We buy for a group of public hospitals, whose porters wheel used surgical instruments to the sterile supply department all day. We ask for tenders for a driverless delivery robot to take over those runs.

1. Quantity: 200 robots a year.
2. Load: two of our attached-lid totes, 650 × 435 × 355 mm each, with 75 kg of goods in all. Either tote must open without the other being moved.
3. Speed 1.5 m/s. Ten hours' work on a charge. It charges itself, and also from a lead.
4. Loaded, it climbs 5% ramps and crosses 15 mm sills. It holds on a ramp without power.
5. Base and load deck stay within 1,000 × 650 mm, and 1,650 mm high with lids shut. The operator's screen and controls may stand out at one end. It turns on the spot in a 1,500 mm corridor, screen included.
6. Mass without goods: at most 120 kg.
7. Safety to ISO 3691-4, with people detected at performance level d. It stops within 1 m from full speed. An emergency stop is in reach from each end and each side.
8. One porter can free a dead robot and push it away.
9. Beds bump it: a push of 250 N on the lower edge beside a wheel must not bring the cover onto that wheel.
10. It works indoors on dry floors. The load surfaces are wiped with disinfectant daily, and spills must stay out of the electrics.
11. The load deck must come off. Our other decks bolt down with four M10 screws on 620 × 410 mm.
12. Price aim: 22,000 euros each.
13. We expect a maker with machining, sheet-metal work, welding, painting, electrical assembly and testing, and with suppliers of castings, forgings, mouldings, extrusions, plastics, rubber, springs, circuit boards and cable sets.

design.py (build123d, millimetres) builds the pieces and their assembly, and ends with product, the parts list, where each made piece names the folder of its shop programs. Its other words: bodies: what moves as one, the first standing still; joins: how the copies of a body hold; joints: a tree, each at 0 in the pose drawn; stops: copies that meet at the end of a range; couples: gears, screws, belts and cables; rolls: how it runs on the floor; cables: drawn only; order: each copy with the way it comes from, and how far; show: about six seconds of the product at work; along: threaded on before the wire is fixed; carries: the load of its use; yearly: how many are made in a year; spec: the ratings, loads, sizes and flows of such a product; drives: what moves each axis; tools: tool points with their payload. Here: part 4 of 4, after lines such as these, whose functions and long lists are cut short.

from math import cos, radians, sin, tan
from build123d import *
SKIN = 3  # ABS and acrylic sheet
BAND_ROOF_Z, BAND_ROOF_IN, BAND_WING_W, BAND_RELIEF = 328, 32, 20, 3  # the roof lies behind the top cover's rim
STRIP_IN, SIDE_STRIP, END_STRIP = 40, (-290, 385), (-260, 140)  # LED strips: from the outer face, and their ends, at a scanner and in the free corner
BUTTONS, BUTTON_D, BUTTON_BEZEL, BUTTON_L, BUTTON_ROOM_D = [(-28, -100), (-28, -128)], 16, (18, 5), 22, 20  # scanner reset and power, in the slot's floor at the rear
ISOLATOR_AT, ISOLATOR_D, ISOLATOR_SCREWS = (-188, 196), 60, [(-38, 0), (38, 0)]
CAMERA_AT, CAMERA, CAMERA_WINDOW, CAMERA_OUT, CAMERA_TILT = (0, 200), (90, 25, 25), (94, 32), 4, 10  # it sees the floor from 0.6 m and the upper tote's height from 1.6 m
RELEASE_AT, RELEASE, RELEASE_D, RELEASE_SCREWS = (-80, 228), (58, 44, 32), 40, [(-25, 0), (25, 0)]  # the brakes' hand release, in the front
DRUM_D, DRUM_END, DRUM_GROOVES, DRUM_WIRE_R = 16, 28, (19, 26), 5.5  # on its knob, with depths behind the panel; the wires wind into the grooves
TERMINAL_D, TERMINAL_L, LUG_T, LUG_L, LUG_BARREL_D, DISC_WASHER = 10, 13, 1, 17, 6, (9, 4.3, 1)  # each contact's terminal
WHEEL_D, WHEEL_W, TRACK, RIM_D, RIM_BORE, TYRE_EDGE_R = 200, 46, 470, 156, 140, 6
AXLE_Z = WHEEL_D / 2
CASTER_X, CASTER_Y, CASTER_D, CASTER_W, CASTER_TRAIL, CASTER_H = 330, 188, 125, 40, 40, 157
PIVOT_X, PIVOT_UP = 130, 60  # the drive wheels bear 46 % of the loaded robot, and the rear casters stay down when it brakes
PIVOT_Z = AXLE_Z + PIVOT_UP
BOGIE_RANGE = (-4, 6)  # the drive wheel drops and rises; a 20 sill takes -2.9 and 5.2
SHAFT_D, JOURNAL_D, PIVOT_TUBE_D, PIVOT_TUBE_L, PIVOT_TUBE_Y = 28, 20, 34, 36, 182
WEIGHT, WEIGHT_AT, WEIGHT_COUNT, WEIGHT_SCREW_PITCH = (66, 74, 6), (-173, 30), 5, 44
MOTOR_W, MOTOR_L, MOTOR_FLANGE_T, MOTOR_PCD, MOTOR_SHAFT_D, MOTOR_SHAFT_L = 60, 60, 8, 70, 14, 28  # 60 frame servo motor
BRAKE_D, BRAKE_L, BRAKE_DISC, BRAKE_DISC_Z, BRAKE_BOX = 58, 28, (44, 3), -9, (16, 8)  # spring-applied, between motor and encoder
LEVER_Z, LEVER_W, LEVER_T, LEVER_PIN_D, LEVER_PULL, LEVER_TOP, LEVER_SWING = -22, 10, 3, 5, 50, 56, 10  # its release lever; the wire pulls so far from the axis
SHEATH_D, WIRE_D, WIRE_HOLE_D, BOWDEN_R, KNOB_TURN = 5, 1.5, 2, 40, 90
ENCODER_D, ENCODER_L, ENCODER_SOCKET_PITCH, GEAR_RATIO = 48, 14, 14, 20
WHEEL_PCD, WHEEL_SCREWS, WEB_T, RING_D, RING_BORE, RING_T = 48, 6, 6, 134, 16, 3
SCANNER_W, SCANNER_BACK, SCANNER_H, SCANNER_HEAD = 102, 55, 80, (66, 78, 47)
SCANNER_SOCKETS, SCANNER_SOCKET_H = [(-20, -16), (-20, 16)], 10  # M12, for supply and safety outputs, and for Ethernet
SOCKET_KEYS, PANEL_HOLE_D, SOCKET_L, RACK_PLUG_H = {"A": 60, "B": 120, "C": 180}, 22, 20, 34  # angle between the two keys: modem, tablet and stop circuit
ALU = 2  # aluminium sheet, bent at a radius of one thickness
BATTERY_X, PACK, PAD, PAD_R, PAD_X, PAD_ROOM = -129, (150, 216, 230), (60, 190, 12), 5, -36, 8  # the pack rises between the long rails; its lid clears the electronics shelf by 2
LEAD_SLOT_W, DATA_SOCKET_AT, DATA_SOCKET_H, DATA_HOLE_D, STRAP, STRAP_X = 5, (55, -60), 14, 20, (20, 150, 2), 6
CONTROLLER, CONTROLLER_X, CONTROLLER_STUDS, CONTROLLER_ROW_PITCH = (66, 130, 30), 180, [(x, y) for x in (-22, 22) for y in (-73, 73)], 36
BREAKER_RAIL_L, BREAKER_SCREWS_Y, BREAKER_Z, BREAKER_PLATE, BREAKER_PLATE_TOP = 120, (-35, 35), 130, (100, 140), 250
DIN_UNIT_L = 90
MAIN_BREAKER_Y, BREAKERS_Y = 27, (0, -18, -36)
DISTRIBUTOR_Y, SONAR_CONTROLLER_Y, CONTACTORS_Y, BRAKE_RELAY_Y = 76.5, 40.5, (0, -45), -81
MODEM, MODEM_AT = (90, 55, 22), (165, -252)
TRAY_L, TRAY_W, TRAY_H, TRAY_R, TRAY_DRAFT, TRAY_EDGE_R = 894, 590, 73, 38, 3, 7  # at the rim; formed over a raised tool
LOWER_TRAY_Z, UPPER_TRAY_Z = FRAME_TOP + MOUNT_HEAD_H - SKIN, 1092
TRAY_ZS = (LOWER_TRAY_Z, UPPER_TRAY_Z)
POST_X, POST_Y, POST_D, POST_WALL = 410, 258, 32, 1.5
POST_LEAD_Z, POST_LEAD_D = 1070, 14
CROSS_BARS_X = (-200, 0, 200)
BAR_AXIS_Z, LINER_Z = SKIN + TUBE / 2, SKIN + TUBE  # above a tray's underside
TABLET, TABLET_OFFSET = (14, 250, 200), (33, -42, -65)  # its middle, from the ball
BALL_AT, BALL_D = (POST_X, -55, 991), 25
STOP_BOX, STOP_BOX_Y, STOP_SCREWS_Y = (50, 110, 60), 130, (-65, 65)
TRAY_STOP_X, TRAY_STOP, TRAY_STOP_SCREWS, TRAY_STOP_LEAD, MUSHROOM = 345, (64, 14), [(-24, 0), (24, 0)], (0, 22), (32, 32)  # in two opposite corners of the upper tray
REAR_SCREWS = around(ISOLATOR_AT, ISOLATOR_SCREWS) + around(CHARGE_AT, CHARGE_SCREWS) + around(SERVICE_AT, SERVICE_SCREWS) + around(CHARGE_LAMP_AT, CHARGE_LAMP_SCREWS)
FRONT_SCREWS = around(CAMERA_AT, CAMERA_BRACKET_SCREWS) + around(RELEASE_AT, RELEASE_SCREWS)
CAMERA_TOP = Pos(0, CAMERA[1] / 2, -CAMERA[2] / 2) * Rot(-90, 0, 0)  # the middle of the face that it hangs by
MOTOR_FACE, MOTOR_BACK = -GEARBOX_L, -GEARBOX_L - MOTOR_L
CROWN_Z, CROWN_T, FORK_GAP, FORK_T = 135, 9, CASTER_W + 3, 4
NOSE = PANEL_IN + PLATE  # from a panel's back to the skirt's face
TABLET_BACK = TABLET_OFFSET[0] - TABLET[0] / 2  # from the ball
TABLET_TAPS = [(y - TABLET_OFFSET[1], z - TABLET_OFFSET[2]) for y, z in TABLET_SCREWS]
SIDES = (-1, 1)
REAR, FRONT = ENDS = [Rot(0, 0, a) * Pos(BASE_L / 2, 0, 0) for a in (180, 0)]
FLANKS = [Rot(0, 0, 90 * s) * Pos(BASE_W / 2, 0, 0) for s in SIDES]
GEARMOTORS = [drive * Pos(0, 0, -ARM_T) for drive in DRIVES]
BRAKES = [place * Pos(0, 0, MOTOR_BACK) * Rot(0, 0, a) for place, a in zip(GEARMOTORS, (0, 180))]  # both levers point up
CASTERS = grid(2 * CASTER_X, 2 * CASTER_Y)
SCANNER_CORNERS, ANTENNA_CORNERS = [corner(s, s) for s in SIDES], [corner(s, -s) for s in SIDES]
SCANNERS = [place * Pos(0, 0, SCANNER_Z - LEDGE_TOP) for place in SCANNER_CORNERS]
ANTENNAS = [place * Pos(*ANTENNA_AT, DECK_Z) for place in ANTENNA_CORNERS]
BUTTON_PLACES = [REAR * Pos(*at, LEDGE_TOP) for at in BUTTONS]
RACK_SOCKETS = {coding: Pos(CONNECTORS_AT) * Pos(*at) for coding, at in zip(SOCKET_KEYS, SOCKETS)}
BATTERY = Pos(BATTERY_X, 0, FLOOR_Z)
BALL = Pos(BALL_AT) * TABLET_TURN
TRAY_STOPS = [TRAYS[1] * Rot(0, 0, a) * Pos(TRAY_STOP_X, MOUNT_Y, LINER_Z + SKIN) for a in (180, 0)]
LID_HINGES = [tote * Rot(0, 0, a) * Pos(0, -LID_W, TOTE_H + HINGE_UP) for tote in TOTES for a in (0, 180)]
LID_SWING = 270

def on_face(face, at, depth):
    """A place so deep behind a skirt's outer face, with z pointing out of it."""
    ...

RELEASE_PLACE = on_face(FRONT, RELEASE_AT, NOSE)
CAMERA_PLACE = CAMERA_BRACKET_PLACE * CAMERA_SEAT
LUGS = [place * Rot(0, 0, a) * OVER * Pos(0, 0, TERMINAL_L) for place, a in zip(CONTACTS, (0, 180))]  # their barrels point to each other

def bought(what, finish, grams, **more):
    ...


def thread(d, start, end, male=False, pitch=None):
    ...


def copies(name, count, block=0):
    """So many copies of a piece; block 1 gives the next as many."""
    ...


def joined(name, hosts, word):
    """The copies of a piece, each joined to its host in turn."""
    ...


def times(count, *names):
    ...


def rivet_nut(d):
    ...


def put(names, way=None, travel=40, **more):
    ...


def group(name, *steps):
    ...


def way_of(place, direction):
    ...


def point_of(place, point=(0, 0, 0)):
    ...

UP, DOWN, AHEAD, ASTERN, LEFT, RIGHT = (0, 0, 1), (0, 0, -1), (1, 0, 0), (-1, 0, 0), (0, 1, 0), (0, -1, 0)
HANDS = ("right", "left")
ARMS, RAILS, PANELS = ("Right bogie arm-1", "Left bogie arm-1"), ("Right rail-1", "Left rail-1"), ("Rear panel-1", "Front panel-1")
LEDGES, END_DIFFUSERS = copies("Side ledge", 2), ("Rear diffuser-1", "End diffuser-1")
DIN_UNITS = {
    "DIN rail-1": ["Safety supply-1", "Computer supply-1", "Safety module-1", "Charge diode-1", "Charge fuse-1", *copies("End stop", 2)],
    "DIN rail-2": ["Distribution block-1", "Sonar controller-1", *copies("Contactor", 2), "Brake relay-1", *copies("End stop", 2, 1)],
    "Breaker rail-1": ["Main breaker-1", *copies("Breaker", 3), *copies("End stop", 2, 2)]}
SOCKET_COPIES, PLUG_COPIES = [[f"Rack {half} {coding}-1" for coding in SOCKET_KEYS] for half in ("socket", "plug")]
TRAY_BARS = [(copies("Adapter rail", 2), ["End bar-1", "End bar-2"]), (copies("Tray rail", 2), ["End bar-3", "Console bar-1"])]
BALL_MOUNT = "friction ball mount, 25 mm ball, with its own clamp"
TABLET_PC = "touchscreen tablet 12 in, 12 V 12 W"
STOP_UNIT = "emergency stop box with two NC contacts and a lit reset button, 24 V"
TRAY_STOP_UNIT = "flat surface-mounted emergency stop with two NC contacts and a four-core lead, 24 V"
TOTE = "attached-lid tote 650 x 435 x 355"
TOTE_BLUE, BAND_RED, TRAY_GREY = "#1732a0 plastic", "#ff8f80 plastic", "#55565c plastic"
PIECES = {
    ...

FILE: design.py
    "Post grommet": bought("snap bushing 14 x 11", "black plastic", 0.5, material="PA6"),
    "Hole plug": bought("soft ribbed hole plug 22", TRAY_GREY, 1, material="TPE"),
    "Hatch plug": bought("soft oval blanking plug 124 x 44", TRAY_GREY, 11, material="TPE"),
    "Post seal": bought("rubber sealing collar for 32 tube, 42 x 5", "dark grey rubber", 3, material="rubber EPDM"),
    "Mount socket": bought(BALL_MOUNT, "black plastic", 140),
    "Mount ball": bought(BALL_MOUNT, "black plastic", 70),
    "Tablet": bought(TABLET_PC, "#5c5a74 plastic", 720, threads=[thread(4, (-TABLET[0] / 2, y, z), (8 - TABLET[0] / 2, y, z)) for y, z in TABLET_TAPS]),
    "Tablet glass": bought(TABLET_PC, "black glass", 100),
    "Stop box": bought(STOP_UNIT, "yellow plastic", 190),
    "Stop button": bought(STOP_UNIT, "red plastic", 30),
    "Stop reset button": bought(STOP_UNIT, "blue plastic", 15),
    "Tray stop": bought(TRAY_STOP_UNIT, "yellow plastic", 70),
    "Tray stop button": bought(TRAY_STOP_UNIT, "red plastic", 25),
    "Tray grommet": bought("rubber grommet 9 x 5 for a wall of 3", "light grey rubber", 1, material="rubber EPDM"),
    "Tote": bought(TOTE, TOTE_BLUE, 2400, material="PP", prop=True),
    "Tote lid": bought(TOTE, TOTE_BLUE, 400, material="PP", prop=True),

    **dict.fromkeys(("Ledge rivet nut", "Panel rivet nut", "Rail rivet nut", "Tray rivet nut", "Stop rivet nut", "Wheel guard rivet nut"), rivet_nut(4)),
    "Bracket rivet nut": rivet_nut(5),
    "Band screw": {"bought": "ISO7380 M4x16", "finish": "zinc steel"},
    **{name: {"bought": size} for size, names in {
        "ISO4762 M3x20": ["Socket screw"], "ISO4762 M4x12": ["Contact screw"], "ISO4762 M4x16": ["Motor screw", "Block screw"], "ISO4762 M4x20": ["Terminal screw"], "ISO4762 M5x10": ["Scanner screw"], "ISO4762 M5x16": ["Bracket screw"],
        "ISO4762 M6x16": ["Housing screw"], "ISO4762 M6x30": ["Pinch screw"], "ISO4762 M8x16": ["Pivot screw"],
        "ISO4762 M8x40": ["Buffer screw", "Weight screw"], "ISO4762 M10x40": ["Rack bolt"], "ISO7089 M10": ["Rack washer"], "ISO4017 M8x12": ["Caster bolt"], "ISO10642 M5x16": ["Gearbox screw"],
        "ISO7380 M3x8": ["Guard screw", "Board screw", "Sonar screw", "Rear device screw", "Front device screw", "Camera screw"],
        "ISO7380 M4x8": ["Device screw"], "ISO7380 M4x10": ["DIN rail screw", "Tablet screw"], "ISO7380 M4x12": ["Shelf screw", "Shell screw", "Wheel guard screw"], "ISO7380 M4x16": ["Dock screw", "Console screw", "Tray stop screw"],
        "ISO7380 M6x16": ["Wheel screw"], "ISO10511 M4": ["Controller nut"], "ISO7040 M5": ["Battery nut"], "ISO7040 M8": ["Buffer nut"],
        "STUD M4x12": ["Controller stud"], "STUD M5x12": ["Battery stud"], "CLINCH M3": ["Lid clinch nut", "Shelf clinch nut"], "STANDOFF M3x8": ["Board standoff"]}.items() for name in names},
}

BODIES = {"chassis": ["Belly pan-1"], "isolator knob": ["Isolator knob-1"], "release knob": ["Brake release knob-1"], "tablet": ["Mount ball-1", "Tablet-1", "Tablet glass-1", *copies("Tablet screw", 4)]}
JOINTS = [
    {"name": "isolator", "type": "hinge", "on": "chassis", "moves": "isolator knob", "at": point_of(on_face(REAR, ISOLATOR_AT, NOSE)), "axis": AHEAD, "range": [0, 90], "holds_by": ["Isolator-1", "Isolator knob-1"]},
    {"name": "brake release", "type": "hinge", "on": "chassis", "moves": "release knob", "at": point_of(RELEASE_PLACE), "axis": ASTERN, "range": [0, KNOB_TURN], "holds_by": ["Brake release-1", "Brake release knob-1"]},
    # the upper tray and the front post end the tablet's range
    {"name": "tablet", "type": "ball", "on": "chassis", "moves": "tablet", "at": BALL_AT, "axis": way_of(BALL, AHEAD), "range": {"tilt": [-25, 5], "lean": [-6, 19], "turn": [-5, 80]}, "holds_by": ["Mount socket-1", "Mount ball-1"]},
]
STOPS, COUPLES, MOTOR_DRIVES = [], [], []
JOINS = [
    # MIG welds of the chassis frame
    ["Belly pan-1", "Pivot shaft-1", "weld"],
    *[[rail, other, "weld"] for rail in RAILS for other in ("Belly pan-1", *copies("Cross rail", 2), *PANELS)],
    *[[f"Upright-{k + 1}", other, "weld"] for k in range(4) for other in (RAILS[k % 2], f"Top rail-{k % 2 + 1}")],
    *[[a, b, "weld"] for a in copies("Top rail", 2) for b in copies("Top cross rail", 2)],
    *[[f"Module mount-{k + 1}", f"Top cross rail-{k // 2 + 1}", "weld"] for k in range(4)],
    *[[f"Side ledge-{k + 1}", other, "weld"] for k in range(2) for other in (RAILS[k], *PANELS)],
    *[[f"Caster leg-{k + 1}", other, "weld"] for k in range(2) for other in (RAILS[k], f"Caster seat-{k + 1}")],
    *joined("Panel stay", PANELS, "weld"), *joined("Panel stay", times(2, "Belly pan-1"), "weld"), ["Breaker plate-1", "Cross rail-2", "weld"], ["Connector plate-1", "Top cross rail-2", "weld"],
    # TIG welds of the tray frames
    *[[rail, bar, "weld"] for k, (rails, bars) in enumerate(TRAY_BARS) for rail in rails for bar in bars + copies("Cross bar", len(CROSS_BARS_X), k)],
    *[[f"Post collar-{k + 1}", TRAY_BARS[k // 4][1][k % 4 // 2], "weld"] for k in range(8)],
    # the pinch screws draw the collars shut
    *joined("Post collar", 2 * times(2, "Rear hoop-1", "Front hoop-1"), "clamp"),
    # rivet nuts are upset behind the wall; studs, nuts and standoffs are clinched into it
    *joined("Ledge rivet nut", times(4, *LEDGES) + times(5, *PANELS), "stake"),
    *joined("Panel rivet nut", times(4, *PANELS) + times(2, "Front panel-1", "Breaker plate-1"), "stake"),
    *joined("Bracket rivet nut", times(4, *PANELS), "stake"),
    *joined("Rail rivet nut", [*RAILS, *RAILS, *times(2, *copies("Cross rail", 2))], "stake"),
    *joined("Tray rivet nut", 2 * copies("Adapter rail", 2) + 2 * copies("Tray rail", 2) + times(4, "Console bar-1"), "stake"),
    *joined("Stop rivet nut", times(2, *copies("Tray rail", 2)), "stake"),
    *joined("Wheel guard rivet nut", times(4, *copies("Wheel guard", 2)), "stake"),
    *joined("Battery stud", times(4, "Belly pan-1"), "press"), *joined("Controller stud", times(4, "Belly pan-1"), "press"), *joined("Lid clinch nut", times(2, "Battery lid-1"), "press"),
    *joined("Shelf clinch nut", times(4, "Electronics shelf-1"), "press"), *joined("Board standoff", times(4, "Electronics shelf-1"), "press"),
    # solvent cement
    *joined("Dock spacer", times(4, *copies("Dock plate", 2)), "glue"),
    # sealant
    *joined("Post seal", times(4, "Lower liner-1", "Upper liner-1"), "glue"),
    # bonding tape, whose thickness is left out
    *[[liner, rail, "glue"] for liner, (rails, bars) in zip(("Lower liner-1", "Upper liner-1"), TRAY_BARS) for rail in rails],
    *joined("Side LED strip", copies("Side diffuser", 2), "glue"), *joined("End LED strip", END_DIFFUSERS, "glue"), *joined("Cable saddle", times(3, *LEDGES) + times(2, *copies("Cross rail", 2)), "glue"),
    ["Status lamps-1", "Rear panel-1", "glue"], ["Bumper-1", "Rear panel-1", "glue"], ["Modem-1", "Lower tray shell-1", "glue"], ["Battery pad-1", "Battery pack-1", "glue"],
    # clips, plugs and what lies in its place
    *[[unit, rail, "snap"] for rail, units in DIN_UNITS.items() for unit in units],
    *joined("Battery grommet", times(2, "Battery lid-1"), "snap"), *joined("Tray grommet", times(2, "Upper tray shell-1"), "snap"),
    *joined("Hole plug", times(4, "Lower liner-1"), "press"), ["Hatch plug-1", "Lower liner-1", "press"],
    *[[plug, socket, "press"] for plug, socket in zip(PLUG_COPIES, SOCKET_COPIES)],  # each is held by its latch, and pulled by hand
    ["Battery plug-1", "Battery socket-1", "press"],  # its sprung contacts hook over those of the socket
    ["Post grommet-1", "Front hoop-1", "press"],  # its fingers snap behind the tube's wall
    *[["Top cover-1", rail, "rests"] for rail in copies("Top rail", 2) + copies("Top cross rail", 2)],
    ["Tote-1", "Lower liner-1", "rests"], ["Tote-2", "Upper liner-1", "rests"],
]

for k, (hand, s) in enumerate(zip(HANDS, SIDES)):
    n, bogie, wheel, motor, lever = k + 1, f"{hand} bogie", f"{hand} wheel", f"{hand} motor", f"{hand} brake lever"
    BODIES[bogie] = [ARMS[k], f"Caster seat-{n + 2}", f"Caster plate-{n + 2}", *copies("Caster bolt", 4, k + 2), *[c for name, count in (
        ("Pivot tube", 1), ("Pivot bush", 2), ("Weight plate", WEIGHT_COUNT), ("Weight screw", 2), ("Gearbox housing", 1), ("Motor stator", 1), ("Motor brake", 1), ("Motor encoder", 1), ("Motor screw", 4), ("Gearbox screw", 4),
        ("Bearing housing", 1), ("Housing screw", 4), ("Bearing outer ring", 2), ("Bearing spacer", 1), ("Bore circlip", 1)) for c in copies(name, count, k)]]
    BODIES[wheel] = [c for name, count in (
        ("Wheel axle", 1), ("Gearbox output", 1), ("Bearing inner ring", 2), ("Inner spacer", 1), ("Axle circlip", 1), ("Wheel hub", 1), ("Tyre", 1), ("Wheel ring", 1), ("Wheel screw", WHEEL_SCREWS)) for c in copies(name, count, k)]
    BODIES[motor], BODIES[lever] = [f"Motor rotor-{n}", f"Brake disc-{n}", f"Gearbox input-{n}"], [f"Brake lever-{n}"]
    JOINTS += [
        {"name": bogie, "type": "hinge", "on": "chassis", "moves": bogie, "at": [PIVOT_X, s * (PIVOT_TUBE_Y + PIVOT_TUBE_L / 2), PIVOT_Z], "axis": LEFT, "range": BOGIE_RANGE, "holds_by": "load"},
        {"name": wheel, "type": "hinge", "on": bogie, "moves": wheel, "at": [0, s * TRACK / 2, AXLE_Z], "axis": LEFT},
        {"name": motor, "type": "hinge", "on": bogie, "moves": motor, "at": point_of(GEARMOTORS[k], (0, 0, MOTOR_FACE - MOTOR_L / 2)), "axis": LEFT},
        {"name": lever, "type": "hinge", "on": bogie, "moves": lever, "at": point_of(BRAKES[k], (0, 0, LEVER_Z)), "axis": way_of(BRAKES[k], AHEAD), "range": [0, LEVER_SWING]}]
    # the floor sets each bogie's angle; the buffer ends its swing when the robot is lifted
    STOPS += [{"joint": bogie, "at": end, "between": [ARMS[k], f"Bogie buffer-{n}"]} for end in BOGIE_RANGE]
    COUPLES += [{"follows": motor, "drive": wheel, "ratio": GEAR_RATIO, "between": [f"Gearbox input-{n}", f"Gearbox output-{n}"], "unit": True},
                {"follows": lever, "drive": "brake release", "ratio": LEVER_SWING / KNOB_TURN, "cable": True}]
    # 0.8 N m at 3000 rpm, times 20, at 94 %; 860 degrees a second are 1.5 m/s
    MOTOR_DRIVES += [{"joint": wheel, "by": [f"Motor stator-{n}", f"Motor rotor-{n}"], "rated": 15, "peak": 30, "speed": 860, "brake": True}]
    JOINS += [
        [ARMS[k], f"Pivot tube-{n}", "weld"], [ARMS[k], f"Caster seat-{n + 2}", "weld"], [f"Tyre-{n}", f"Wheel hub-{n}", "overmould"],
        [f"Bore circlip-{n}", f"Bearing housing-{n}", "snap"], [f"Axle circlip-{n}", f"Wheel axle-{n}", "snap"],
        *[[c, f"{seat}-{n}", "press"] for name, seat in (("Pivot bush", "Pivot tube"), ("Bearing outer ring", "Bearing housing"), ("Bearing inner ring", "Wheel axle")) for c in copies(name, 2, k)]]

CASTER_NAMES = [f"{end} {hand} caster" for end in ("rear", "front") for hand in HANDS]
for k, (name, (x, y)) in enumerate(zip(CASTER_NAMES, CASTERS)):
    BODIES[f"{name} fork"], BODIES[f"{name} wheel"] = [f"Caster fork-{k + 1}"], [f"Caster wheel-{k + 1}", f"Caster tyre-{k + 1}"]
    JOINTS += [
        {"name": f"{name} swivel", "type": "hinge", "on": f"{HANDS[k % 2]} bogie" if x > 0 else "chassis", "moves": f"{name} fork", "at": [x, y, CROWN_Z + CROWN_T / 2], "axis": UP},
        {"name": f"{name} wheel", "type": "hinge", "on": f"{name} fork", "moves": f"{name} wheel", "at": [x - CASTER_TRAIL, y, CASTER_D / 2], "axis": LEFT}]

LID_NAMES = [f"{tier} {hand} lid" for tier in ("lower", "upper") for hand in HANDS]
for k, (name, hinge) in enumerate(zip(LID_NAMES, LID_HINGES)):
    BODIES[name] = [f"Tote lid-{k + 1}"]
    JOINTS += [{"name": name, "type": "hinge", "on": "chassis", "moves": name, "at": point_of(hinge), "axis": way_of(hinge, ASTERN), "range": [0, LID_SWING], "holds_by": "hand"}]


def singly(names, way, travel=40):
    return [put(name, way, travel) for name in names]


def caster_steps(k):
    bolts = [put(copies("Caster bolt", 4, k)[side::2], path=[[0, 0, -14], [0, 12 * s, 0], [0, 0, -150]]) for side, s in enumerate((-1, 1))]
    return [put([f"Caster {part}-{k + 1}" for part in ("plate", "fork", "wheel", "tyre")], DOWN), *bolts]


def bogie_steps(k):
    n, hand, out, inward = k + 1, HANDS[k], (RIGHT, LEFT)[k], (LEFT, RIGHT)[k]
    bearings = [[f"Bearing outer ring-{2 * k + j}", f"Bearing inner ring-{2 * k + j}"] for j in (1, 2)]
    return [
        group(f"{hand} hub bearing", put(f"Bearing housing-{n}"), put(bearings[1], inward, 50), put([f"Bearing spacer-{n}", f"Inner spacer-{n}"], inward), put(bearings[0], inward),
              put(f"Bore circlip-{n}", inward), put(f"Wheel axle-{n}", out, 50), put(f"Axle circlip-{n}", inward)),
        group(f"{hand} tyre and hub", put(f"Wheel hub-{n}"), put(f"Tyre-{n}", out, 50)),
        group(f"{hand} bogie", put(ARMS[k]), put(f"Pivot tube-{n}", out), put(f"Caster seat-{n + 2}", DOWN),
              put(f"Pivot bush-{2 * k + 1}", inward), put(f"Pivot bush-{2 * k + 2}", out),
              put([f"Gearbox {part}-{n}" for part in ("housing", "output", "input")], inward, 50), put(copies("Gearbox screw", 4, k), out),
              put([f"{part}-{n}" for part in ("Motor stator", "Motor rotor", "Motor brake", "Brake disc", "Brake lever", "Motor encoder")], inward), put(copies("Motor screw", 4, k), inward, 100),
              put(f"@{hand} hub bearing", out), put(copies("Housing screw", 4, k), out, 60), put(f"@{hand} tyre and hub", out, 60), put(f"Wheel ring-{n}", out), put(copies("Wheel screw", WHEEL_SCREWS, k), out),
              *singly(copies("Weight plate", WEIGHT_COUNT, k), out), put(copies("Weight screw", 2, k), out, 50), *caster_steps(k + 2)),
        put([f"Bogie buffer-{n}", f"Buffer core-{n}"], out), put(f"Buffer screw-{n}", out), put(f"Buffer nut-{n}", path=[[0, 60 * inward[1], 0], [0, 0, 420]]), put(f"@{hand} bogie", out, 300), put(f"Pivot washer-{n}", out), put(f"Pivot screw-{n}", out),
        group(f"{hand} wheel guard", put(f"Wheel guard-{n}"), put(copies("Wheel guard rivet nut", 4, k), UP)), put(f"@{hand} wheel guard", out, 130), put(copies("Wheel guard screw", 4, k), UP)]


def tray_frame(k, name):
    rails, bars = TRAY_BARS[k]
    above, below = (copies("Stop rivet nut", 4), copies("Tray rivet nut", 12)[4:]) if k else (copies("Bolt sleeve", 4), copies("Tray rivet nut", 4))
    return group(name, put(rails[0]), put(copies("Cross bar", len(CROSS_BARS_X), k), UP), put(rails[1], UP), put(bars, UP), put(copies("Post collar", 4, k), UP), put(above, UP), put(below, DOWN))


def pinch_screws(k):
    return [put(copies("Pinch screw", 4, k)[side::2], way) for side, way in enumerate((RIGHT, LEFT))]


def corner_steps(name, place, k, *steps):
    return [group(name, *steps), put(f"@{name}", way_of(place, AHEAD), 170), put(copies("Bracket screw", 2, k), UP, 200)]


FACE_WAYS = (ASTERN, AHEAD, RIGHT, LEFT)  # out of the rear, the front and the two flanks
ORDER = [
    # the frame is welded, then coated
    put("Belly pan-1"), put([*copies("Battery stud", 4), *copies("Controller stud", 4)], DOWN), put("Pivot shaft-1", LEFT, 420),
    put(list(RAILS), UP), put(copies("Cross rail", 2), UP), put(copies("Upright", 4), UP), put(copies("Top rail", 2), UP),
    put(copies("Top cross rail", 2), UP), put(copies("Module mount", 4), UP), put("Caster leg-1", RIGHT), put("Caster leg-2", LEFT), put(copies("Caster seat", 2), DOWN),
    put("Breaker plate-1", AHEAD), put("Connector plate-1", RIGHT), put("Rear panel-1", ASTERN, 170), put("Front panel-1", AHEAD, 170), *singly(LEDGES, UP), put(copies("Panel stay", 2), DOWN),
    # rivet nuts and cable saddles
    put([*copies("Ledge rivet nut", 18), *copies("Bracket rivet nut", 8), *copies("Rail rivet nut", 8), *copies("Cable saddle", 6)], UP),
    put(copies("Panel rivet nut", 4), ASTERN), put(copies("Panel rivet nut", 12)[4:], AHEAD), put(copies("Cable saddle", 10)[6:], DOWN),
    # the breakers, which are worked through the front panel's window
    put("Breaker rail-1", AHEAD), put(copies("DIN rail screw", 2, 2), AHEAD),
    *[put(unit, path=[[20, 0, 0], [0, 400 * (1 if k in (0, 5) else -1), 0]]) for k, unit in enumerate(DIN_UNITS["Breaker rail-1"])],
    # devices in the faces
    *[step for k, way in enumerate(FACE_WAYS) for step in (put(copies(("Safety sonar", "Sonar")[k // 2], 2, k % 2), [-v for v in way], 14), put(copies("Sonar screw", 4, k), way))],
    put(["Isolator-1", "Isolator knob-1"], path=[[18, 0, 0], [0, 80, 0]]), put(["Charge socket-1", "Service port-1", "Charge lamp-1"], AHEAD, 20), put(copies("Rear device screw", len(REAR_SCREWS)), ASTERN),
    put(["Status lamps-1", "Bumper-1"], ASTERN), put(["Scanner reset button-1", "Power button-1"], UP), put(copies("Button nut", 2), path=[[0, 0, -25], [30, 0, 0], [0, 0, -230]]),
    group("camera", put("Camera bracket-1"), put("Depth camera-1", way_of(CAMERA_PLACE * CAMERA_TOP, DOWN)), put(copies("Camera screw", 2), way_of(CAMERA_PLACE * CAMERA_TOP, UP))),
    put("@camera", path=[[-24, 0, 0], [0, 0, -10], [0, 400, 0]]), put(["Brake release-1", "Brake release knob-1"], path=[[-30, 0, 0], [0, 0, -20], [0, -300, 0]]), put(copies("Front device screw", len(FRONT_SCREWS)), AHEAD),
    group("dock contacts", put("Contact block-1"), put(copies("Dock contact", 2), AHEAD), put(copies("Contact washer", 4), ASTERN), put(copies("Contact screw", 4), ASTERN),
          put(copies("Contact sleeve", 2), ASTERN), put(copies("Contact lug", 2), ASTERN), put(copies("Contact washer", 6)[4:], ASTERN), put(copies("Terminal screw", 2), ASTERN)),
    put("@dock contacts", AHEAD), put(copies("Block screw", 2), AHEAD),
    # running gear
    *bogie_steps(0), *bogie_steps(1), *caster_steps(0), *caster_steps(1),
    # corners
    *[step for k, place in enumerate(SCANNER_CORNERS) for step in corner_steps(
        f"{('rear', 'front')[k]} scanner", place, k, put(f"Scanner bracket-{k + 1}"), put([f"Scanner body-{k + 1}", f"Scanner head-{k + 1}"], way_of(place, AHEAD)), put(copies("Scanner screw", 4, k), way_of(place, ASTERN)))],
    *[step for k, place in enumerate(ANTENNA_CORNERS) for step in corner_steps(
        f"{('rear', 'front')[k]} antenna", place, k + 2, put(f"Antenna bracket-{k + 1}"), put(f"Antenna-{k + 1}", UP), put(f"Antenna nut-{k + 1}", DOWN, 25))],
    put(SOCKET_COPIES, UP), put(copies("Socket nut", 3), DOWN, 25),
    # supply and control
    put("Motor controller-1", UP, 420), put(copies("Controller nut", 4), UP),
    group("battery lid", put("Battery lid-1"), put(copies("Lid clinch nut", 2), DOWN)),
    put("Battery box-1", UP, 420), put("Battery pack-1", UP, 420), put("Battery pad-1", UP, 300), put("@battery lid", UP, 420), put(copies("Battery nut", 4), UP),
    # socket and grommets come on the pack's leads, which are laid into the lid's slots
    put(copies("Battery grommet", 2), UP), put("Battery socket-1", UP), put(copies("Socket screw", 2), UP), put("Battery plug-1", ASTERN, 20),
    *[put(f"DIN rail-{k + 1}", path=[[0, 0, 20], [s * 200, 0, 0]]) for k, s in enumerate(SIDES)], put(copies("DIN rail screw", 4), UP, 200),
    *[put(unit, path=[[0, 0, 20], [s * 200, 0, 0]]) for s, units in zip(SIDES, DIN_UNITS.values()) for unit in units],
    group("electronics", put("Electronics shelf-1"), put([*copies("Board standoff", 4), *copies("Shelf clinch nut", 4)], DOWN), put("Interface board-1", UP), put(copies("Board screw", 4), UP),
          put("Board guard-1", UP, 60), put(copies("Guard screw", 4), UP), put(["Computer-1", "Router-1", "Loudspeaker-1"], UP), put(copies("Device screw", 8), DOWN)),
    put("@electronics", path=[[0, 0, 55], [0, 480, 0]]), put(copies("Shelf screw", 4), UP, 200),
    # covers; the rear diffuser is lifted over the buttons
    *[step for k, way in enumerate(FACE_WAYS[:2]) for step in (
        put(("Rear skirt-1", "Front skirt-1")[k], way, 60), group(f"end light {k + 1}", put(END_DIFFUSERS[k]), put(f"End LED strip-{k + 1}", way)),
        put(f"@end light {k + 1}", path=[[0, 0, SKIN - 0.2], [100 * v for v in way]]), put([f"Band screw-{13 + 3 * k + j}" for j in range(3)], UP),
        group(f"dock plate {k + 1}", put(f"Dock plate-{k + 1}"), put(copies("Dock spacer", 4, k), FACE_WAYS[1 - k])), put(f"@dock plate {k + 1}", way), put(copies("Dock screw", 4, k), way))],
    *[step for k, way in enumerate(FACE_WAYS[2:]) for step in (
        put(f"Side skirt-{k + 1}", way), put(f"Side window-{k + 1}", way), group(f"side light {k + 1}", put(f"Side diffuser-{k + 1}"), put(f"Side LED strip-{k + 1}", way)),
        put(f"@side light {k + 1}", way, 100), put(copies("Band screw", 6, k), UP))],
    put("Top cover-1", UP, 140),
    # the rack is built on a bench, and bolted down at 47 N m
    tray_frame(0, "adapter frame"), tray_frame(1, "tray frame"),
    group("lower shell", put("Lower tray shell-1"), put("Modem-1", UP, 80)),
    group("rack", put("@tray frame"), put("Upper liner-1", UP, 50), *[put([f"Tray stop-{n}", f"Tray stop button-{n}"], UP, 50) for n in (1, 2)], put(copies("Tray stop screw", 4), UP),
          put(copies("Post seal", 4, 1), UP), put(["Rear hoop-1", "Front hoop-1"], UP, 730), *pinch_screws(1), put("Upper tray shell-1", DOWN, 730), put(copies("Shell screw", 4, 1), DOWN), put(copies("Tray grommet", 2), DOWN),
          put("Post grommet-1", LEFT), put(copies("Post seal", 4), DOWN, 50), put("Lower liner-1", DOWN, 80), put("@adapter frame", DOWN, 50), *pinch_screws(0), put("@lower shell", DOWN, 80), put(copies("Shell screw", 4), DOWN)),
    put("@rack", UP), put(copies("Rack washer", 4), path=[[0, 0, 110], [0, 560, 0]]), put(copies("Rack bolt", 4), path=[[0, 0, 110], [0, 560, 0]]), put(copies("Hole plug", 4), path=[[0, 0, 60], [0, 560, 0]]),
    # with the rack seated, its leads are plugged in through the hatch
    put(PLUG_COPIES, path=[[0, 0, 120], [0, -70, 0]]), put("Hatch plug-1", path=[[0, 0, 60], [0, -70, 0]]),
    put(["Mount socket-1", "Mount ball-1"], DOWN), put(["Stop box-1", "Stop button-1", "Stop reset button-1"], DOWN), put(copies("Console screw", 4), DOWN, 18),
    put(["Tablet-1", "Tablet glass-1"], way_of(BALL, AHEAD)), put(copies("Tablet screw", 4), way_of(BALL, ASTERN), 12),
    put(["Tote-1", *copies("Tote lid", 2)], path=[[0, 0, 50], [0, -560, 0]]), put(["Tote-2", *copies("Tote lid", 2, 1)], UP, 160),
]

# ---------------------------------------------------------------- cables
RED, BLACK, GREY, WHITE, BLUE, YELLOW = [f"{colour} rubber" for colour in ("red", "black", "grey", "white", "blue", "yellow")]
CABLE_BEND = 3.2  # radius, in diameters


def cable(d, finish, *corners, first="chassis", last="chassis", radius=None):
    """From terminal to terminal, rounded at each corner; first carries it through its first two bends, and last its far end."""
    points = [Vector(p) for p in corners]
    ways = [(b - a).normalized() for a, b in zip(points, points[1:])]
    stations = [(points[0], ways[0])]
    for point, before, after in zip(points[1:], ways, ways[1:]):
        tangent = (radius or CABLE_BEND * d) * tan(radians(before.get_angle(after) / 2))
        stations += [(point - before * tangent, before), (point + after * tangent, after)]
    stations += [(points[-1], ways[-1])]
    bodies = [first if k < 5 else "chassis" for k in range(len(stations) - 2)] + [last] * 2
    return {"d": d, "finish": finish, "through": [[body, [round(v, 2) for v in at], [round(v, 4) for v in way]] for body, (at, way) in zip(bodies, stations)]}


PHASE_ROW_X, SUPPLY_ROW_X = [CONTROLLER_X + s * CONTROLLER_ROW_PITCH / 2 for s in (-1, 1)]


LOOP_Z = PIVOT_Z + 30  # the bogies' cables cross just over the pivot shaft, where their length hardly changes


def motor_cable(d, s, socket, riser_x, terminal_y):
    """From a socket on a bogie, in a loop over the pivot shaft, to the controller."""
    x, y, z = socket
    return cable(d, BLACK, (x, s * y, z), (riser_x, s * y, z), (riser_x, s * y, LOOP_Z), (PHASE_ROW_X, s * terminal_y, LOOP_Z), (PHASE_ROW_X, s * terminal_y, 90), first=f"{HANDS[s > 0]} bogie")


def speed_cable(s):
    """From an encoder's second socket, in a free span to the pan's window, and along the saddles to the safety module."""
    z = AXLE_Z + ENCODER_SOCKET_PITCH / 2
    return cable(4, YELLOW, (30, s * 11, z), (44, s * 11, z), (44, s * 11, 210), (44, s * 182, 210), (44, s * 182, 283), (-228, s * 182, 283), (-228, s * 182, 315), (-228, s * 28, 315), (-265, s * 28, 315), first=f"{HANDS[s > 0]} bogie")


def coil_cable(s):
    """From a brake's socket, over the pivot shaft, to the brake relay."""
    y, terminal = s * 42, BRAKE_RELAY_Y + 7 * s
    return cable(4, GREY, (BRAKE_BOX[0] / 2, y, 140), (70, y, 140), (70, y, LOOP_Z + 6), (236, y, LOOP_Z + 6), (236, terminal, LOOP_Z + 6), (236, terminal, 275), (265, terminal, 275), first=f"{HANDS[s > 0]} bogie")


def bowden_cable(k, *corners):
    """Its sheath, from the stop on a brake to the release; and its wire, from the brake's lever to the knob's drum."""
    hand, depth = HANDS[k], DRUM_GROOVES[k]
    x, y, z = point_of(RELEASE_PLACE, (-DRUM_WIRE_R, -RELEASE[1] / 2, -depth))
    low = z - BOWDEN_R - (DRUM_END - depth)
    sheath = cable(SHEATH_D, BLACK, point_of(BRAKES[k], (0, LEVER_PULL, 0)), point_of(BRAKES[k], (0, LEVER_PULL, 50)), *corners, (240, y, low), (x, y, low), (x, y, z), first=f"{hand} bogie", radius=BOWDEN_R)
    lever = [f"{hand} brake lever", point_of(BRAKES[k], (0, LEVER_PULL, LEVER_Z + LEVER_T / 2)), way_of(BRAKES[k], UP)]
    knob = ["release knob", point_of(RELEASE_PLACE, (-DRUM_WIRE_R, 0, -depth)), UP]
    return [sheath, {"d": WIRE_D, "finish": "steel", "through": [lever, *sheath["through"], knob]}]


def scanner_lead(k, socket, z):
    """A scanner's socket, and the corner above its plug."""
    x, y, top = point_of(SCANNERS[k], (*SCANNER_SOCKETS[socket], SCANNER_H + SCANNER_SOCKET_H))
    return [(x, y, top), (x, y, z)]


def button_lead(k, z):
    """A button's terminals, and the corner under them."""
    x, y, bottom = point_of(BUTTON_PLACES[k], (0, 0, -BUTTON_L))
    return [(x, y, bottom), (x, y, z)]


def antenna_lead(k):
    """Over an end diffuser's roof and round the bracket, up to an antenna."""
    s = SIDES[k]
    return [(s * 392, -s * 132, 335), (s * 392, -s * 194, 335), point_of(ANTENNAS[k], (0, 0, -31)), point_of(ANTENNAS[k], (0, 0, -10))]


def lug_lead(k):
    """A dock contact's lug, and the corner before its barrel."""
    return [point_of(LUGS[k], (x, 0, LUG_BARREL_D / 2)) for x in (LUG_L, LUG_L + 14)]


def strip_end(place, y):
    return point_of(place, (-STRIP_IN, y, BAND_ROOF_Z - 1.5))


def tray_stop_lead(k, terminal_y):
    """Under the upper liner, beside the rail, then through a grommet in the shell to the stop box."""
    x, y, top = point_of(TRAY_STOPS[k], TRAY_STOP_LEAD)
    along = [] if k else [(x, y, top - 18), (TRAY_STOP_X, y, top - 18)]
    z, turn = UPPER_TRAY_Z - 16, POST_X - 42
    return cable(4, YELLOW, (x, y, top), *along, (TRAY_STOP_X, y, z), (turn, y - SIDES[k] * 30, z), (turn, terminal_y, z), (POST_X - STOP_BOX[0] / 2, terminal_y, z))


def under_socket(coding, z, aside=0):
    """The corner under a rack socket, and its terminals."""
    x, y, bottom = point_of(RACK_SOCKETS[coding], (0, aside, -SOCKET_L))
    return [(x, y, z), (x, y, bottom)]


def rack_cable(coding, *corners, last="chassis"):
    """From a rack plug, under the lower liner."""
    x, y, z = point_of(RACK_SOCKETS[coding], (0, 0, RACK_PLUG_H))
    return cable(4, BLACK, (x, y, z), (x, y, 474), *corners, last=last)


def post_run(dip, x):
    """Down through the shell's port, and up the front right post to its bushing."""
    return [(*dip, 474), (*dip, 432), (x, -POST_Y, 432), (x, -POST_Y, 500), (x, -6 - POST_Y, 600), (x, -6 - POST_Y, POST_LEAD_Z)]


def breaker_link(finish, one, other):
    """Under the breakers, from the pole at one y to that at the other."""
    foot = BREAKER_Z - DIN_UNIT_L / 2
    return cable(4, finish, (340, one, foot), (340, one, foot - 13), (366, other, foot - 13), (366, other, foot))


# plus and minus poles, from the main breaker to breaker 3
BREAKER_POLES = {finish: [MAIN_BREAKER_Y + 9 * s, *[y + 4.5 * s for y in BREAKERS_Y]] for finish, s in ((RED, 1), (BLACK, -1))}
# between the saddles the cables are bundled, and tied to the frame near each terminal; the ties are left off
CABLES = [
    cable(4, RED, (-192, 10, 305), (-215, 10, 305), (-215, 60, 305), (-215, 60, 220), (-215, 110, 220), (-400, 110, 220), (-400, 80, 220), (-400, 80, 185), (-400, 157, 185)),  # battery plug to isolator, plus
    cable(4, BLACK, (-192, -10, 305), (-215, -10, 305), (-215, -10, 160), (-215, 110, 160), (-215, 110, 210), (-380, 110, 210), (-380, 110, 175), (-410, 110, 175), (-410, 157, 175)),  # battery plug to isolator, minus
    cable(4, RED, (-400, 157, 215), (-400, 110, 215), (-245, 110, 215), (-245, 185, 215), (-245, 185, 275), (285, 185, 275), (285, 110, 275), (285, 110, 225), (350, 110, 225), (350, 35, 225), (350, 35, 175)),  # isolator to main breaker, plus
    cable(4, BLACK, (-410, 157, 205), (-410, 105, 205), (-410, 105, 175), (-380, 105, 175), (-380, 105, 215), (-240, 105, 215), (-240, 180, 215), (-240, 180, 275), (275, 180, 275), (275, 180, 220), (275, 110, 220), (380, 110, 220), (380, 20, 220), (350, 20, 220), (350, 20, 175)),  # isolator to main breaker, minus
    cable(4, RED, (365, 35, 85), (365, 35, 70), (365, 65, 70), (365, 65, 220), (365, 95, 220), (240, 95, 220), (240, 55, 220), (240, 55, 280), (240, 85, 280), (265, 85, 280)),  # main breaker to distribution block, plus
    cable(4, BLACK, (365, 20, 85), (365, 20, 65), (365, 70, 65), (365, 70, 210), (365, 100, 210), (250, 100, 210), (250, 70, 210), (250, 70, 280), (265, 70, 280)),  # main breaker to distribution block, minus
    cable(4, RED, (355, 85, 290), (372, 85, 290), (372, 10, 290), (355, 10, 290)),  # distribution block to contactor 1
    cable(4, RED, (265, -10, 314), (250, -10, 314), (250, -38, 314), (265, -38, 314)),  # contactor 1 to contactor 2
    cable(4, RED, (265, -45, 280), (250, -45, 280), (250, -45, 230), (SUPPLY_ROW_X, -45, 230), (SUPPLY_ROW_X, -45, 90)),  # contactor 2 to motor controller
    cable(4, BLACK, (265, 70, 300), (245, 70, 300), (245, 70, 230), (245, -30, 230), (SUPPLY_ROW_X, -30, 230), (SUPPLY_ROW_X, -30, 90)),  # distribution block to motor controller, minus
    cable(6, BLACK, (-405, -6, 180), (-385, -6, 180), (-385, -95, 180), (-385, -95, 220), (-235, -95, 220), (-235, -95, 295), (-235, -55, 295), (-265, -55, 295)),  # charging socket to charge diode
    cable(3, YELLOW, (-405, 6, 170), (-372, 6, 170), (-372, 94, 170), (-372, 94, 208), (-255, 94, 208), (-255, 35, 208), (-255, 35, 285), (-265, 35, 285)),  # charging socket's pilot contact to safety module
    cable(3, GREY, (-423, 8, 239), (-394, 8, 239), (-394, 8, 186), (-405, 8, 186)),  # charge lamp, across the charging socket
    cable(4, RED, *lug_lead(1), (418, -14, 72), (418, -66, 72), (395, -66, 110), (395, -66, 210), (370, -100, 210), (245, -100, 210), (245, -100, 280), (245, -185, 280), (-235, -185, 280), (-235, -185, 310), (-235, -70, 310), (-265, -70, 310)),  # dock contact to charge diode, plus
    cable(4, BLACK, *lug_lead(0), (398, -9, 62), (390, -72, 62), (390, -72, 215), (365, -95, 215), (240, -95, 215), (240, -95, 275), (240, -190, 275), (-230, -190, 275), (-230, -190, 303), (-230, -77, 303), (-265, -77, 303)),  # dock contact to charge diode, minus
    cable(4, RED, (-355, -60, 290), (-372, -60, 290), (-372, -90, 290), (-355, -90, 290)),  # charge diode to charge fuse
    cable(4, RED, (-265, -90, 280), (-245, -90, 280), (-245, -90, 225), (-245, 98, 225), (-395, 98, 225), (-395, 98, 185), (-395, 157, 185)),  # charge fuse to the isolator's battery side, plus
    cable(4, BLACK, (-265, -50, 280), (-250, -50, 280), (-250, -50, 208), (-250, 102, 208), (-405, 102, 208), (-405, 102, 175), (-405, 157, 175)),  # charge diode to the isolator's battery side, minus
    cable(4.5, GREY, (350, 0, 175), (350, 0, 210), (380, 0, 210), (380, 105, 210), (245, 105, 210), (245, 105, 280), (245, 180, 280), (-245, 180, 280), (-245, 135, 280), (-245, 135, 250), (-245, 105, 250), (-245, 105, 290), (-265, 105, 290)),  # breaker 1 to safety supply
    cable(4.5, GREY, (350, -20, 175), (350, -20, 210), (395, -20, 210), (395, 110, 210), (240, 110, 210), (240, 110, 285), (240, 185, 285), (-230, 185, 285), (-230, 185, 320), (-230, 70, 320), (-230, 70, 290), (-265, 70, 290)),  # breaker 2 to computer supply
    cable(4, GREY, (350, -35, 175), (350, -35, 225), (350, -110, 225), (SUPPLY_ROW_X, -110, 225), (SUPPLY_ROW_X, -55, 225), (SUPPLY_ROW_X, -55, 90)),  # breaker 3 to the motor controller's logic supply
    cable(4, GREY, (-265, 90, 325), (-235, 90, 325), (-235, 180, 325), (-235, 180, 290), (60, 180, 290), (60, 180, 325), (60, -35, 325), (60, -35, 272.6)),  # safety supply to interface board
    cable(4, GREY, (-355, 100, 310), (-372, 100, 310), (-372, 35, 310), (-355, 35, 310)),  # safety supply to safety module
    cable(4, GREY, (-265, 110, 318), (-226, 110, 318), (-226, 178, 318), (-226, 178, 290), (232, 178, 290), (232, 130, 290), (232, 130, 326), (232, -72, 326), (245, -72, 312), (265, -72, 312)),  # safety supply to brake relay
    cable(4, GREY, (-265, 50, 325), (-240, 50, 325), (-240, -195, 325), (-240, -195, 277), (110, -195, 277), (110, -137, 277)),  # computer supply to computer
    cable(4, GREY, (-265, 75, 330), (-222, 75, 330), (-222, -196, 330), (-222, -196, 285), (215, -196, 285), (215, -196, 378), (215, -254, 378), *under_socket("B", 378, -4)),  # computer supply to rack socket B: 12 V for the tablet
    cable(4, GREY, (-265, 65, 310), (-245, 65, 310), (-245, 195, 310), (-245, 195, 275), (130, 195, 275), (130, 195, 310), (130, 150, 310), (130, 150, 280), (130, 132.5, 280)),  # computer supply to router
    cable(4.5, YELLOW, *scanner_lead(0, 0, 415), (-372, -165, 415), (-372, -35, 415), (-372, -35, 310), (-355, -35, 310)),  # rear scanner: supply, field switching and safety outputs
    cable(4.5, YELLOW, *scanner_lead(1, 0, 410), (235, 190, 410), (235, 190, 290), (-235, 190, 290), (-235, 190, 325), (-235, 38, 325), (-265, 38, 325)),  # front scanner: supply, field switching and safety outputs
    cable(3, YELLOW, (-265, 20, 285), (-245, 20, 285), (-245, -190, 285), (245, -190, 285), (245, -190, 320), (245, 0, 320), (245, 0, 300), (265, 0, 300)),  # coil and mirror contact of contactor 1
    cable(3, YELLOW, (-265, 10, 285), (-255, 10, 285), (-255, 10, 305), (-235, 10, 305), (-235, 10, 275), (-235, -180, 275), (245, -180, 275), (245, -160, 275), (245, -160, 300), (245, -55, 300), (265, -55, 300)),  # coil and mirror contact of contactor 2
    cable(3, YELLOW, (-265, 0, 285), (-255, 0, 285), (-255, 0, 305), (-235, 0, 305), (-235, -195, 305), (-235, -195, 285), (245, -195, 285), (245, -195, 305), (245, -80, 305), (265, -80, 305)),  # coil and feedback contact of the brake relay
    cable(3, YELLOW, (-265, 40, 300), (-245, 40, 300), (-245, 197, 300), (-245, 197, 280), (240, 197, 280), (240, 197, 310), (240, 53, 310), (265, 53, 310)),  # sonar controller: supply, field switching and safety outputs
    cable(3, YELLOW, (-265, -10, 285), (-245, -10, 285), (-245, -178, 285), (230, -178, 285), (230, -120, 285), (230, -120, 205), (230, 45, 205), (SUPPLY_ROW_X, 45, 205), (SUPPLY_ROW_X, 45, 90)),  # motor controller's safe stop
    cable(3, YELLOW, *button_lead(0, 226), (-252, 100, 226), (-252, 15, 226), (-252, 15, 274), (-265, 15, 274)),  # scanner reset button
    cable(3, YELLOW, point_of(RELEASE_PLACE, (-22, -4, -RELEASE[2])), (228, -102, 224), (228, -128, 224), (228, -128, 290), (228, -196, 290), (-242, -196, 290), (-242, -18, 290), (-265, -18, 290)),  # brake release's switch
    cable(4, YELLOW, *reversed(under_socket("C", 386)), (225, -240, 386), (225, -180, 386), (225, -180, 285), (-245, -180, 285), (-245, -180, 324), (-245, -35, 324), (-265, -35, 324)),  # stop circuit, from rack socket C
    cable(3, YELLOW, (-265, -25, 300), (-240, -25, 300), (-240, -25, 345), (-240, -185, 345), (-240, -185, 290), (-40, -185, 290), (-40, -35, 290), (-20, -35, 290), (-20, -35, 272.6)),  # stop state to interface board
    cable(4.5, BLUE, (108, 60, 280), (68, 60, 280), (68, 60, 332), (68, -188, 332), (130, -188, 332), (130, -188, 291), (130, -137, 291)),  # router to computer
    cable(4.5, BLUE, *scanner_lead(0, 1, 410), (-225, -224, 410), (-225, -185, 410), (-225, -185, 280), (73, -185, 280), (73, -185, 320), (73, 80, 320), (73, 80, 280), (108, 80, 280)),  # rear scanner to router
    cable(4.5, BLUE, *scanner_lead(1, 1, 410), (225, 224, 410), (225, 195, 410), (225, 195, 285), (70, 195, 285), (70, 120, 280), (108, 120, 280)),  # front scanner to router
    cable(4, BLUE, (108, 100, 280), (78, 100, 280), (78, 100, 338), (78, -185, 338), (296, -185, 338), *under_socket("B", 338, 4)),  # router to rack socket B: Ethernet for the tablet
    cable(4, BLACK, (214.5, -110, 285), (255, -110, 285), (255, -110, 368), (220, -110, 368), (220, -250, 368), *under_socket("A", 368)),  # computer to rack socket A: modem
    cable(3, BLACK, (214.5, -85, 285), (252, -85, 285), (252, -85, 335), (252, -132, 335), *antenna_lead(1)),  # computer to front antenna
    cable(3, BLACK, (190, 132.5, 287), (190, 192, 287), (-214, 192, 287), (-214, 192, 335), (-214, 132, 335), *antenna_lead(0)),  # router to rear antenna
    cable(4, BLACK, (214.5, -60, 285), (255, -60, 285), (255, -60, 222), (255, -105, 222), (385, -105, 222), (385, -30, 222), point_of(CAMERA_PLACE, (-30, 0, -55)), point_of(CAMERA_PLACE, (-30, 0, -CAMERA[2]))),  # computer to depth camera
    cable(4, BLACK, (214.5, -35, 285), (255, -35, 285), (255, -35, 200), (255, 20, 200), (SUPPLY_ROW_X, 20, 200), (SUPPLY_ROW_X, 20, 90)),  # computer to motor controller
    cable(3, BLACK, point_of(BATTERY, (*DATA_SOCKET_AT, ALU + PACK[2] + DATA_SOCKET_H)), (-74, -60, 325), (-74, -150, 325), (-74, -150, 277), (-74, -178, 277), (130, -178, 277), (130, -137, 277)),  # battery's CAN link to computer
    cable(4, BLACK, (150, -137, 277), (150, -190, 277), (-255, -190, 277), (-255, -190, 220), (-255, -110, 220), (-360, -110, 220), (-360, 0, 220), (-415, 0, 220)),  # computer to service port
    cable(3, BLACK, (110, -137, 291), (110, -180, 291), (60, -180, 291), (60, -180, 311), (60, -65, 311), (60, -65, 272.6)),  # computer to interface board
    cable(3, BLACK, (214.5, -10, 285), (245, -10, 285), (245, 30, 285), (85, 30, 285), (85, 70, 285), (50, 70, 285)),  # computer to loudspeaker
    cable(3, GREY, (150, -137, 291), (150, -184, 291), (-218, -184, 291), (-218, -184, 335), (-218, 111, 335), (-218, 111, 226), (-385, 111, 226), *reversed(button_lead(1, 226))),  # computer to power button
    cable(3, GREY, (-20, -50, 272.6), (-20, -50, 300), (-20, -70, 300), (-20, -70, 280), (-40, -70, 280), (-40, -180, 280), (-280, -180, 280), (-280, -180, 245), (-280, -205, 245), (-438, -205, 245)),  # status lamps
    cable(3, WHITE, (-20, -65, 272.6), (-20, -65, 285), (-40, -65, 285), (-40, -178, 285), (-210, -178, 285), (-210, -178, 348), (-210, -250, 348), (-304, -250, 348), (-304, -250, 326.5), strip_end(FLANKS[0], SIDE_STRIP[0])),  # light band: board to right strip
    cable(3, WHITE, strip_end(FLANKS[0], SIDE_STRIP[1]), (400, -250, 326.5)),  # right strip to front strip
    cable(3, WHITE, strip_end(FRONT, END_STRIP[1]), (405, 156, 326.5), (405, 156, 348), (405, 125, 348), (345, 125, 348), (270, 200, 348), (270, 250, 348), (304, 250, 348), (304, 250, 326.5), strip_end(FLANKS[1], SIDE_STRIP[0])),  # front strip to left strip
    cable(3, WHITE, strip_end(FLANKS[1], SIDE_STRIP[1]), (-400, 250, 326.5)),  # left strip to rear strip
    cable(3, GREY, (60, -50, 272.6), (60, -50, 290), (80, -50, 290), (80, -195, 290), (225, -195, 290), (225, -195, 225), (225, -266, 225)),  # sonar bus, from the board round the base
    cable(3, GREY, (258, -266, 230), (258, 266, 230)),
    cable(3, GREY, (225, 266, 225), (225, 220, 225), (225, 220, 255), (225, 190, 255), (225, 190, 275), (-225, 190, 275), (-225, 190, 225), (-225, 266, 225)),
    cable(3, GREY, (-258, 266, 230), (-258, -266, 230)),
    *[cable(3, YELLOW, (421, s * 110, 185), (360, s * 110, 185), (360, s * 110, 218), (254, s * 110, 218), (254, y, 218), (254, y, 274), (265, y, 274)) for s, y in zip(SIDES, (30, 50))],  # front safety sonars to their controller
    *[cable(3, YELLOW, (-421, s * 110, 185), (-350, s * 110, 185), (-350, s * 110, 213), (-236, s * 110, 213), (-236, s * 197, 213), (-236, s * 197, 273), (228, s * 197, 273), (228, s * 197, 296), (228, y, 296), (265, y, 296))
      for s, y in zip(SIDES, (30, 45))],  # rear safety sonars to their controller
    *[cable(4, finish, (-67, y, 285), (-67, y, 310), (-92, y, 310)) for finish, y in ((RED, 10), (BLACK, -10))],  # battery leads to the socket on the lid
    *[motor_cable(6, s, (38, 70, AXLE_Z), 60, 50) for s in SIDES],  # motor phases
    *[motor_cable(4, s, (30, 11, AXLE_Z - ENCODER_SOCKET_PITCH / 2), 54, 11) for s in SIDES],  # Hall sensors and encoders to the motor controller
    *[speed_cable(s) for s in SIDES],  # encoders to the safety module
    *[coil_cable(s) for s in SIDES],  # brake coils
    *bowden_cable(0, (130, -90, 215)), *bowden_cable(1, (130, 96, 215)),  # hand release of the brakes
    *[breaker_link(finish, *pair) for finish, poles in BREAKER_POLES.items() for pair in zip(poles, poles[1:])],
    rack_cable("A", (MODEM_AT[0] + MODEM[0] / 2, MODEM_AT[1], 468)),  # modem
    rack_cable("B", *post_run((366, -264), POST_X + 2.5), (POST_X + 2.5, -120, POST_LEAD_Z), (POST_X - 20, -120, 1030),
               point_of(BALL, (-14, -60, 0)), point_of(BALL, (TABLET_BACK, -60, 0)), last="tablet"),  # tablet
    rack_cable("C", *post_run((364, -250), POST_X - 2.5), (POST_X - 2.5, -170, POST_LEAD_Z), (POST_X - 20, -110, POST_LEAD_Z),
               (POST_X - 20, STOP_BOX_Y - STOP_BOX[1] / 2, POST_LEAD_Z)),  # stop box
    tray_stop_lead(0, STOP_BOX_Y - 20), tray_stop_lead(1, STOP_BOX_Y + 20),  # the two tray stops, in series with the stop box
]

GOODS_KG = 75

product = {
    "name": "Hospital delivery robot",
    "yearly": 200,
    "pieces": PIECES,
    "bodies": BODIES,
    "joins": JOINS,
    "joints": JOINTS,
    "stops": STOPS,
    "couples": COUPLES,
    "drives": MOTOR_DRIVES,
    "rolls": {"along": AHEAD, "wheels": [[f"{hand} wheel", f"Tyre-{k + 1}"] for k, hand in enumerate(HANDS)] + [[f"{name} wheel", f"Caster tyre-{k + 1}"] for k, name in enumerate(CASTER_NAMES)]},
    "tools": [{"on": liner, "at": [0, 0, z + LINER_Z + SKIN], "payload_kg": GOODS_KG / 2} for liner, z in zip(("Lower liner-1", "Upper liner-1"), TRAY_ZS)],
    "carries": [{"on": [liner], "newtons": round(9.81 * GOODS_KG / 2)} for liner in ("Lower liner-1", "Upper liner-1")],
    # Rails; each has its own return, and the frame carries no current
    #   battery, 24 V 32 A: pack with its protection board and 50 A fuse, battery plug, isolator, main breaker, distribution block; red and black leads of 6 mm2
    #   charging, 20 A: charging socket and dock contacts, charge diode, 25 A charge fuse, battery side of the isolator; so the isolator leaves the robot dead on charge too
    #   drives, 24 V (2 x 12 A rated, 2 x 24 A for 2 s): distribution block, contactors 1 and 2 in series, motor controller, which precharges its own capacitors
    #   controller's logic, 24 V 0.5 A: breaker 3, ahead of the contactors, so the encoders keep counting through a stop; grey supply cables have two cores
    #   safety, regulated 24 V 4 A: breaker 1 and the safety supply, for the safety module, the scanners, the sonar controller, the coils of contactors and brakes, and the interface board
    #   lights, 24 V 1 A: the interface board, behind its own fuse; it makes 5 V 0.5 A for the side sonars and the status lamps
    #   computer, 12 V 5 A: breaker 2 and the computer supply, for computer, router and, through rack socket B, the tablet; modem and depth camera take 5 V by USB
    # Drivers and inputs
    #   right and left motor: the controller's channels 1 and 2, by a black cable of 3 x 1.5 mm2; Hall sensors and encoder by a second black cable each
    #   right and left brake: the brake relay, by a grey two-core cable each; the knob in the front lifts both by Bowden cables, so that a dead robot can be pushed, and its switch then bars the drives
    #   three stop buttons in series on two channels, reset buttons, scanners, sonar controller, both encoders, the release's switch and the charging socket's pilot contact: inputs of the safety module, by yellow cables
    #   the safety module switches the fields of scanners and safety sonars with speed; the four safety sonars, two at each end and 185 high, find a person who lies under the scanners' plane
    #   scanner or sonar stop: the controller brakes at 1.5 m/s2, in 0.75 m from full speed, and holds the robot; the safety module watches the ramp and the standstill
    #   stop button, a missed ramp or a plugged-in charger: after the ramp, or at once, it drops the controller's safe stop, both contactors and the brake relay, and reads back each of the three
    #   without power: springs apply both brakes, 12 N m a wheel; they stop the loaded robot in 0.8 m on the level, and hold 240 N against the 90 N of a 5 % ramp
    #   speed: the computer drives faster than 1 m/s only where its map marks the floor as level
    #   scanners' range data and the tablet: router, by blue cables; battery's CAN link, depth camera, controller, board, power button and loudspeaker: computer
    #   side sonars: one grey bus cable from the interface board; light band: its three colour switches, by a white four-core cable. There is no fan
    "cables": CABLES,
    "order": ORDER,
    "show": [
        {"light": True, "move": dict.fromkeys(LID_NAMES, LID_SWING), "seconds": 1},
        {"move": {"roll": 900}, "seconds": 1.8},
        {"move": dict.fromkeys(LID_NAMES, 0), "seconds": 1},
        {"move": {"roll": 900 - 2 * CASTER_TRAIL, **{f"{name} swivel": 180 for name in CASTER_NAMES}}, "seconds": 0.7},
        {"move": {"roll": 0}, "seconds": 1.8},
    ],
    "spec": {"grams": 108000, "size": [None, TRAY_W, None], "volts": 24, "watts": 143, "run_hours": 10, "ip": 20},
}
